Builders of industrial gearboxes need a bearing for the free end of an intermediate shaft, where there is no room for a thick stack of rings. They want a cylindrical roller bearing without an inner ring, running directly on the hardened shaft. It carries radial load only. A second bearing locates the shaft, which must be free to slide as it warms.

The bearing goes into its housing first. The shaft is then pushed in with its axis level, often out of the fitter's sight. No roller may fall out beforehand or block the shaft. Gear oil splashes in from both sides, and the housing does the sealing.

The maker is a bearing works that produces its own components, 100,000 bearings a year. Inside a bore its tools and wheels cut only square to the axis. The assembly line has no time for hand fitting.

| Need | Target or limit |
| --- | --- |
| Housing | Bore 62 mm, H7 to K7; fillet up to 1 mm; shoulder at least 2.8 mm high |
| Outside diameter and width | 62 mm, 0/−0.013; 16 mm, 0/−0.12 |
| Shaft journal | 37.5 mm, h5 or g6; 58 to 64 HRC; 20 mm long, centred on the bearing |
| Diameter under the rollers | 37.5 mm F6 (+0.025 to +0.041) |
| Shaft lead-in | 2 mm long at 15° |
| Axial float of the shaft | ±1 mm |
| Rating life, L10 by ISO 281 | At least 4,500 h at 5 kN and 3,000 rpm |
| Static rating, ISO 76 | At least 33 kN |
| Highest speed | 5,000 rpm |
| Oil temperature | Up to 130 °C |
| Side faces | Nothing stands out past them |
| Factory cost | Aim: under €4 |

---

**What has to fit between 37.5 and 62**

The housing and the shaft leave 12.25 mm of radius for a ring and a row of rollers. The life target sets how I share it out. 4,500 h at 3,000 rpm is 810 million turns, so the dynamic rating must be at least 5 × 810^0.3 = 37.3 kN. The static target of 33 kN puts 5 × 33 / 13 = 12.7 kN on the heaviest roller, if there are thirteen.

I first try 7.5 mm rollers, which leave a comfortable ring wall of 4.7 mm. Even fifteen of them, bearing over 9 mm of length, give only about 35.7 kN. With 9 mm rollers the raceway comes to 37.533 + 2 × 9 = 55.533 mm and the wall to 3.23 mm. The housing backs that wall all round, so I accept it.

Twelve 9 mm rollers reach 36.8 kN, just short. Thirteen reach 1.1 × 88.8 × 9^(7/9) × 13^(3/4) × 9^(29/27) = 39.1 kN. Fourteen would leave only 1.35 mm between neighbours, and a separator with the same play would be 1.1 mm thick. Thirteen leave 2.14 mm, so I settle there.

Sixteen rollers would fit with no separators at all and carry more. But neighbouring rollers turn the same way, so their facing surfaces run in opposite directions and rub. I don't want that at 5,000 rpm, so the rollers get a cage.

**The channel that guides the rollers**

The shaft has to slide, so nothing on it can guide the rollers endwise. Both ribs therefore belong to the outer ring. They stand 1.52 mm above the raceway, with a bore of 52.5 mm, and are about 2.87 mm thick. The channel is 10.25 mm wide at the ribs' feet for rollers 10.2 mm long, which leaves 0.05 mm of end play. The guiding faces lean open by 0.3° to draw a wedge of oil in at the roller ends.

A ground raceway can't meet a rib in a sharp corner, and the honing stone needs somewhere to run out. The usual relief slants in under the rib, but this works can cut only square to the axis. I use a relief of 0.3 mm radius, 0.1 mm deep, tangent to the rib's face. It leaves 9.2 mm of raceway for 9.0 mm of bearing length, so the rollers' bearing ends stay on the raceway even when they shift by their end play.

The ring is 100Cr6 bearing steel, turned from tube in two set-ups, through-hardened to 58 to 65 HRC, ground and honed. The outer corners are cut back 1.2 mm to clear the housing's fillet.

**Rollers that don't dig in at their ends**

The rollers are also through-hardened 100Cr6. At 1.3 million a year they are cold headed from wire, which wastes almost nothing, and then ground and honed. Heading wants rounded corners that the die can fill, so I give them 0.6 mm.

A straight roller under heavy load presses hardest at its ends. I keep the middle 5 mm straight and let the last 2 mm at each end fall away on a 90 mm radius, by 2² / (2 × 90) = 0.022 mm. The price is a smaller pressure peak where the crown begins.

The F6 band under the rollers is only 0.016 mm wide, and it has to absorb the raceway's error plus twice the rollers'. Grinding everything that closely would be dear. Instead, the raceway is gauged and a set of rollers is chosen to suit from groups of 0.002 mm. I aim for the middle of the band, 37.533 mm.

**A cage made of flat strip**

A moulded polyamide cage would be the cheapest at this volume, but glass-filled polyamide 66 is normally kept to about 120 °C, and the oil reaches 130 °C. A machined brass cage would take the heat. It would start as a ring of about 71 g, most of which becomes chips when thirteen pockets are cut, and that is hard to square with a €4 bearing.

So I build the cage from steel strip: two flat end rings and thirteen bars, joined by staking. There are no rivets to buy, and one die makes both end rings. The rings are 1.21 mm thick, 50.5 mm outside and 41.5 mm in the bore. They clear the ribs by 1.0 mm and the shaft by 2.0 mm, which lets the splashed oil in from both sides. They meet the rollers' ends, so the rollers locate the cage along the axis.

The bars are 1.9 mm thick and 4.4 mm deep. They leave each roller 2.14 − 1.9 = 0.24 mm of play along the pitch circle. Their shoulders stand 10.5 mm apart, 0.3 mm more than a roller's length.

Each bar ends in a four-sided tenon, which can't twist in its hole. Staking swells it to fill the hole and spreads a head 0.4 mm high. The staking force runs down the whole bar. I estimate up to 365 MPa, well above the yield of soft DC01, so the bars are DC01 strip in the half-hard state, which yields at about 420 MPa. The end rings can stay soft.

**Letting the shaft in blind**

With the shaft out, the rollers hang on the bars. The bars are close enough together to hold them even with plain flanks, but a roller would drop 0.118 / sin 13.85° = 0.49 mm before it touched. With the axis level the cage sags by as much again, so the top rollers would hang 0.99 mm in. The shaft's lead-in lifts only 2 × tan 15° = 0.54 mm, so the shaft's nose would strike their ends and could jam.

I therefore coin a lip along each side of the bar's inner edge, 2.4 mm over the pair, with a seat at 15° to the flank. The drop falls to 0.22 mm and the top rollers hang about 0.43 mm in. The lead-in of a centred shaft can lift them from there, and the ribs still overlap them by just over 1 mm, rounded corners included.

**Putting it together**

The cage rings lie across the rollers' ends, so a finished cage can't go in. The bars are first set in one end ring, in a nest of gauge pins that holds them square and on pitch. Their lips are coined and their lower ends staked, which gives a comb. The thirteen rollers go into the bore and outward between the ribs, where a plug holds them against the raceway. The comb slides in along the axis, one bar to each gap, and the second ring drops over the tenons. The upper ends are staked last, to a fixed press height, with the lower heads supported. Nothing is adjusted by hand. The bearing is then checked, oiled and packed. No part is bought in.

**Check against the brief**

- Housing fit: met. 62 × 16 mm, ground to the stated limits; the corners clear a 1 mm fillet.
- Diameter under the rollers: met at 37.533 mm, provided that each set comes from one size group.
- Shaft fits: met with g6, but not shown for h5 in a K7 housing. An h5 shaft leaves at least 0.025 mm of clearance; a K7 housing can take 0.017 and a shaft 11 K warmer than the ring about 0.005. That leaves 0.003 mm, which is gone at about 18 K. The 11 K is my assumption, so the real difference must be worked out before release; if h5 can't bear it, the buyer must be asked to keep to g6 in K7 housings. At the other extreme, a g6 shaft can have 0.066 mm. That spread is the price of running on the customer's journal.
- Lead-in: shown only for a centred shaft at nominal sizes, with 0.1 mm to spare: the top rollers hang 0.43 mm in against 0.54 mm of lift. Lips 0.05 mm narrower over the pair would use that up, so the limits on the lips and the bars' pitch have yet to be worked out. A shaft that enters higher meets the rollers' rounded corners, so blind fitting is to be tested.
- Axial float: met. Nothing stops the shaft endwise, and the rollers stay on the 20 mm journal at ±1 mm.
- Life: met. (39.1 / 5)^(10/3) is about 950 million turns, or 5,280 h.
- Static rating: met by the formula, but the pressure stays open. 44 × (1 − 9 / 46.533) × 13 × 9 × 9 = 37.4 kN. At that load I estimate 4.4 GPa on the shaft where the crown begins, above the 4.0 GPa on which the rating rests, and still about 4.1 GPa at 33 kN. The crown must begin more gently, for instance with a logarithmic profile, and the pressure be recalculated. The new crown then needs a test.
- 5,000 rpm: to be tested. The cage then turns at 0.403 of that, about 2,020 rpm.
- 130 °C: to be tested with a heat soak. The cage is all steel, and the ring and rollers are to be tempered to hold their size to about 150 °C.
- Side faces: met. The staked heads lie 1.14 mm below them, and still 0.96 mm with all end play taken up.
- Cost: not costed. The strip cage, the shared end ring, the headed rollers and the sorting serve it, but material and every operation must be priced against the €4 before release.

The staked joint is the part I trust least. Its heads overlap the sides of their holes by only 0.15 mm or less, and the force is an estimate, so it needs a press trial before the tools are finished.

design.py (build123d, millimetres) builds the pieces and their assembly, and ends with product, the parts list, where each made piece names the folder of its shop programs. Its other words: bodies: what moves as one, the first standing still; joins: how the copies of a body hold; joints: a tree, each at 0 in the pose drawn; couples: gears, screws, belts and cables; order: each copy with the way it comes from, and how far; show: about six seconds of the product at work; set: formed after fitting; planet: wheels on a carrier; part_of: the larger machine; yearly: how many are made in a year; spec: the ratings, loads, sizes and flows of such a product.

FILE: design.py
"""Cylindrical roller bearing without inner ring, type RNU 206 E, with a staked steel cage."""
from math import cos, radians, sin, sqrt, tan

from build123d import *


# Outer ring
OUTSIDE_D = 62.0  # ISO 15 series 02, for a housing bore of 62 H7 to K7
WIDTH = 16.0  # ISO 15 series 02
CORNER = 1.2  # ISO 582: clears a housing fillet of 1
CORNER_R = 1.8
RIB_D = 52.5
RIB_CHAMFER = 0.3
END_PLAY = 0.05  # of the rollers between the ribs' feet
RIB_LEAN = 0.3  # degrees that each guiding face leans open, for a wedge of oil
RIB_EDGE = 0.2  # radius where a guiding face meets the rib's bore
RELIEF_R = 0.3  # clears the roller's corner and the honing stone; tangent to the rib, not cut under it
RELIEF_DEPTH = 0.1

COUNT = 13
SHAFT_D = 37.5  # DIN 5412-1 diameter under the rollers, for a hardened and ground journal of g6 or h5
SHAFT_ALLOWANCE = 0.033  # the middle of ISO 286 F6, +0.025 to +0.041
ROLLER_D = 9.0
ROLLER_GROUP = 0.002  # the most by which the diameters in one bearing differ
ROLLER_L = 10.2  # bears on 9 of raceway, for a dynamic rating of 39 kN
ROLLER_CORNER = 0.6
CROWN_L = 2.0  # at each end of the bearing length
CROWN_R = 90.0  # falls 0.022 to the corner, which unloads the ends up to the static rating
HONED_RA = 0.08  # micrometres, on the rollers and the raceway

# Cage
CAGE_D = 50.5
CAGE_BORE = 41.5
CAGE_T = 1.21  # 18 gauge strip
CAGE_EDGE = 0.15
POCKET_PLAY = 0.3  # along the rollers
BAR_T = 1.9  # 14 gauge strip
BAR_DEPTH = 4.4
LIP_W = 2.4  # over the coined lips; those of two bars retain a roller, which drops 0.2 while the shaft is out
LIP_BEVEL = 0.3  # from each lip back to the bar's inner face
SEAT_ANGLE = 15  # of the face that a roller lies on, against the flank
TENON_W = 1.4
TENON_POINT = 0.3  # leads the tenon into its hole, until staking flattens it
TENON_PLAY = 0.2  # in its hole between the cut sides, until staking fills it
FLANK_PLAY = 0.1  # the same between the rolled sides
HOLE_CORNER = 0.15
FIRST_BAR = 96  # degrees from +x

# Staked heads: wide and square on the outer side, rounded on the inner
HEAD_W = 2.3
HEAD_DEPTH = 1.9
HEAD_H = 0.4
HEAD_SIDE_ANGLE = 88
HEAD_INNER_R = 0.4
HEAD_OUTER_R = 0.2
HEAD_EDGE = 0.12
WAFFLE_PITCH = 0.6
WAFFLE_PIT = 0.42
WAFFLE_DEPTH = 0.18
WAFFLE_TAPER = 40
WAFFLE_ANGLE = 45

STEP = 360 / COUNT
MIDDLE = WIDTH / 2
RACE_D = SHAFT_D + SHAFT_ALLOWANCE + 2 * ROLLER_D
PITCH_R = (RACE_D - ROLLER_D) / 2
RACE_W = ROLLER_L + END_PLAY
RIB_FOOT_R = RACE_D / 2 + RELIEF_DEPTH - RELIEF_R
RIB_OPENING = (RIB_FOOT_R - RIB_D / 2) * tan(radians(RIB_LEAN))
TRACK_W = RACE_W - 2 * (RELIEF_R + sqrt(RELIEF_R ** 2 - (RELIEF_R - RELIEF_DEPTH) ** 2))  # wider than CONTACT_L
CONTACT_L = ROLLER_L - 2 * ROLLER_CORNER
STRAIGHT_L = CONTACT_L - 2 * CROWN_L
POCKET_L = ROLLER_L + POCKET_PLAY
BAR_CIRCLE_R = (CAGE_D + CAGE_BORE) / 4
HOLE_DEPTH, HOLE_W = TENON_W + TENON_PLAY, BAR_T + FLANK_PLAY


def make_outer_ring():
    """A channel with two ribs, about its middle plane."""
    outside, rib, race, face = OUTSIDE_D / 2, RIB_D / 2, RACE_D / 2, WIDTH / 2
    with BuildPart() as ring:
        with BuildSketch(Plane.XZ):
            with BuildLine():
                Line((race, 0), (race, TRACK_W / 2))  # raceway
                RadiusArc((race, TRACK_W / 2), (RIB_FOOT_R, RACE_W / 2), -RELIEF_R)
                FilletPolyline((RIB_FOOT_R, RACE_W / 2), (rib, RACE_W / 2 + RIB_OPENING), (rib, face - RIB_CHAMFER),
                               radius=RIB_EDGE)
                Polyline((rib, face - RIB_CHAMFER), (rib + RIB_CHAMFER, face), (outside - CORNER, face))
                RadiusArc((outside - CORNER, face), (outside, face - CORNER), CORNER_R)
                Line((outside, face - CORNER), (outside, 0))
                mirror(about=Plane.XZ)
            make_face()
        revolve(axis=Axis.Z)
    return ring.part


def make_roller():
    """Straight in the middle and crowned toward the ends, about its centre."""
    r, end = ROLLER_D / 2, ROLLER_L / 2
    end_r = r - (CROWN_L + ROLLER_CORNER) ** 2 / (2 * CROWN_R)
    with BuildPart() as roller:
        with BuildSketch(Plane.XZ) as section:
            with BuildLine():
                Line((r, 0), (r, STRAIGHT_L / 2))
                TangentArc((r, STRAIGHT_L / 2), (end_r, end), tangent=(0, 1))
                Polyline((end_r, end), (0, end), (0, 0))
                mirror(about=Plane.XZ)
            make_face()
            fillet(section.vertices().group_by(Axis.X)[1], ROLLER_CORNER)
        revolve(axis=Axis.Z)
    return roller.part


def make_cage_ring():
    """A flat ring with one hole for each bar, about its middle plane."""
    with BuildPart() as ring:
        with BuildSketch():
            Circle(CAGE_D / 2)
            Circle(CAGE_BORE / 2, mode=Mode.SUBTRACT)
        extrude(amount=CAGE_T / 2, both=True)
        fillet(ring.edges().filter_by(GeomType.CIRCLE), CAGE_EDGE)
        with BuildSketch():
            with PolarLocations(BAR_CIRCLE_R, COUNT):
                RectangleRounded(HOLE_DEPTH, HOLE_W, HOLE_CORNER)
        extrude(amount=CAGE_T, both=True, mode=Mode.SUBTRACT)
    return ring.part


def make_cage_bar():
    """A bar with two lips, as staked at both ends, about its centre; +x points away from the bearing's axis."""
    back, flank, lip = BAR_DEPTH / 2, BAR_T / 2, LIP_W / 2
    crest = LIP_BEVEL - back
    seat_root = crest + (lip - flank) / tan(radians(SEAT_ANGLE))
    shoulder = Plane.XY.offset(POCKET_L / 2)
    with BuildPart() as bar:
        with BuildSketch():
            with BuildLine():
                Polyline((back, 0), (back, flank), (seat_root, flank), (crest, lip), (-back, lip - LIP_BEVEL), (-back, 0))
                mirror(about=Plane.XZ)
            make_face()
        extrude(amount=POCKET_L / 2)
        with BuildSketch(shoulder):  # the tenon, swollen to fill its hole
            RectangleRounded(HOLE_DEPTH, HOLE_W, HOLE_CORNER)
        extrude(amount=CAGE_T)
        with BuildSketch(shoulder.offset(CAGE_T)) as head:
            Trapezoid(HEAD_W, HEAD_DEPTH, HEAD_SIDE_ANGLE, rotation=90)
            fillet(head.vertices().group_by(Axis.X)[0], HEAD_INNER_R)
            fillet(head.vertices().group_by(Axis.X)[-1], HEAD_OUTER_R)
        extrude(amount=HEAD_H)
        fillet(bar.edges().group_by(Axis.Z)[-1], HEAD_EDGE)
        with BuildSketch(shoulder.offset(CAGE_T + HEAD_H).rotated((0, 0, WAFFLE_ANGLE))):  # the punch's waffle pattern
            with GridLocations(WAFFLE_PITCH, WAFFLE_PITCH, 5, 5):
                Rectangle(WAFFLE_PIT, WAFFLE_PIT)
        extrude(amount=-WAFFLE_DEPTH, taper=WAFFLE_TAPER, mode=Mode.SUBTRACT)
        mirror(about=Plane.XY)  # the lower end
    return bar.part


def polar(radius, angle, z=0):
    return [radius * cos(radians(angle)), radius * sin(radians(angle)), z]


BAR_ANGLES = [FIRST_BAR + i * STEP for i in range(COUNT)]
ROLLER_ANGLES = [angle + STEP / 2 for angle in BAR_ANGLES]

if __name__ == "__main__":
    outer_ring, roller, cage_ring, cage_bar = make_outer_ring(), make_roller(), make_cage_ring(), make_cage_bar()
    assembly = Compound(children=[
        Location((0, 0, MIDDLE)) * outer_ring,  # Outer ring-1
        *[Location(polar(PITCH_R, angle, MIDDLE)) * roller for angle in ROLLER_ANGLES],  # Roller
        Location((0, 0, MIDDLE - (POCKET_L + CAGE_T) / 2), (0, 0, FIRST_BAR)) * cage_ring,  # Cage ring-1
        Location((0, 0, MIDDLE + (POCKET_L + CAGE_T) / 2), (0, 0, FIRST_BAR)) * cage_ring,  # Cage ring-2
        *[Location(polar(BAR_CIRCLE_R, angle, MIDDLE), (0, 0, angle)) * cage_bar for angle in BAR_ANGLES],  # Cage bar
    ])

ROLLERS = {f"Roller-{i + 1}": angle for i, angle in enumerate(ROLLER_ANGLES)}
BARS = [f"Cage bar-{i + 1}" for i in range(COUNT)]
CAGE_RINGS = ["Cage ring-1", "Cage ring-2"]
STATIC_RATING = 44 * (1 - ROLLER_D / (2 * PITCH_R)) * COUNT * CONTACT_L * ROLLER_D  # ISO 76, newtons
ROLLER_LOAD = 5 * STATIC_RATING / COUNT  # on the roller in line with the load, at normal radial clearance

product = {
    "name": "Cylindrical roller bearing without inner ring, RNU 206 E",
    "yearly": 100000,
    "part_of": "gearbox",
    "pieces": {
        "Outer ring": {"folder": "outer_ring", "material": "bearing steel 100Cr6", "finish": "bright steel"},
        "Roller": {"folder": "roller", "material": "bearing steel 100Cr6", "finish": "bright steel"},
        "Cage ring": {"folder": "cage_ring", "material": "steel DC01", "finish": "steel"},
        "Cage bar": {"folder": "cage_bar", "material": "steel DC01", "finish": "steel", "set": True},
    },
    "bodies": {"ring": ["Outer ring-1"], "cage": CAGE_RINGS + BARS, **{name.lower(): [name] for name in ROLLERS}},
    "joins": [[bar, ring, "stake"] for bar in BARS for ring in CAGE_RINGS],
    "joints": [
        {"name": "cage", "type": "hinge", "on": "ring", "moves": "cage", "at": [0, 0, MIDDLE], "axis": [0, 0, 1]},
        # A roller has no pin: it floats in its pocket, with 0.24 of play along the pitch circle
        *[{"name": name.lower(), "type": "hinge", "on": "cage", "moves": name.lower(),
           "at": polar(PITCH_R, angle, MIDDLE), "axis": [0, 0, 1]} for name, angle in ROLLERS.items()],
    ],
    "couples": [
        {"follows": "cage", "drive": "roller-1", "between": ["Outer ring-1", "Roller-1"], "friction": True, "planet": True},
        *[{"follows": name.lower(), "drive": "cage", "between": [name, "Outer ring-1"], "friction": True, "planet": True}
          for name in list(ROLLERS)[1:]],
    ],
    "order": [
        # The comb is coined and staked in a nest of gauge pins, which holds the bars square and on pitch
        {"group": "comb", "steps": [{"put": ["Cage ring-1"]}, {"put": BARS, "from": [0, 0, 1], "travel": 10}]},
        {"put": ["Outer ring-1"]},  # the comb's lower ends are staked before it goes in, its upper ends last of all
        # All rollers come from the one size group that brings the gauged raceway to F6 under them
        *[{"put": [name], "path": [polar(-ROLLER_D, angle), [0, 0, WIDTH]]} for name, angle in ROLLERS.items()],
        {"put": ["@comb"], "from": [0, 0, -1], "travel": 20},
        {"put": ["Cage ring-2"], "from": [0, 0, 1], "travel": 10},
    ],
    "show": [{"move": {"roller-1": -360 * RACE_D / ROLLER_D}, "seconds": 6, "steady": True}],
    "spec": {
        "size": [OUTSIDE_D, OUTSIDE_D, WIDTH],
        "grams": 170,
        # The static rating spreads over the loaded rollers into the housing; only the largest share is stated
        "loads": [{"on": "Roller-1", "newtons": ROLLER_LOAD, "way": polar(1, ROLLER_ANGLES[0])}],
    },
}
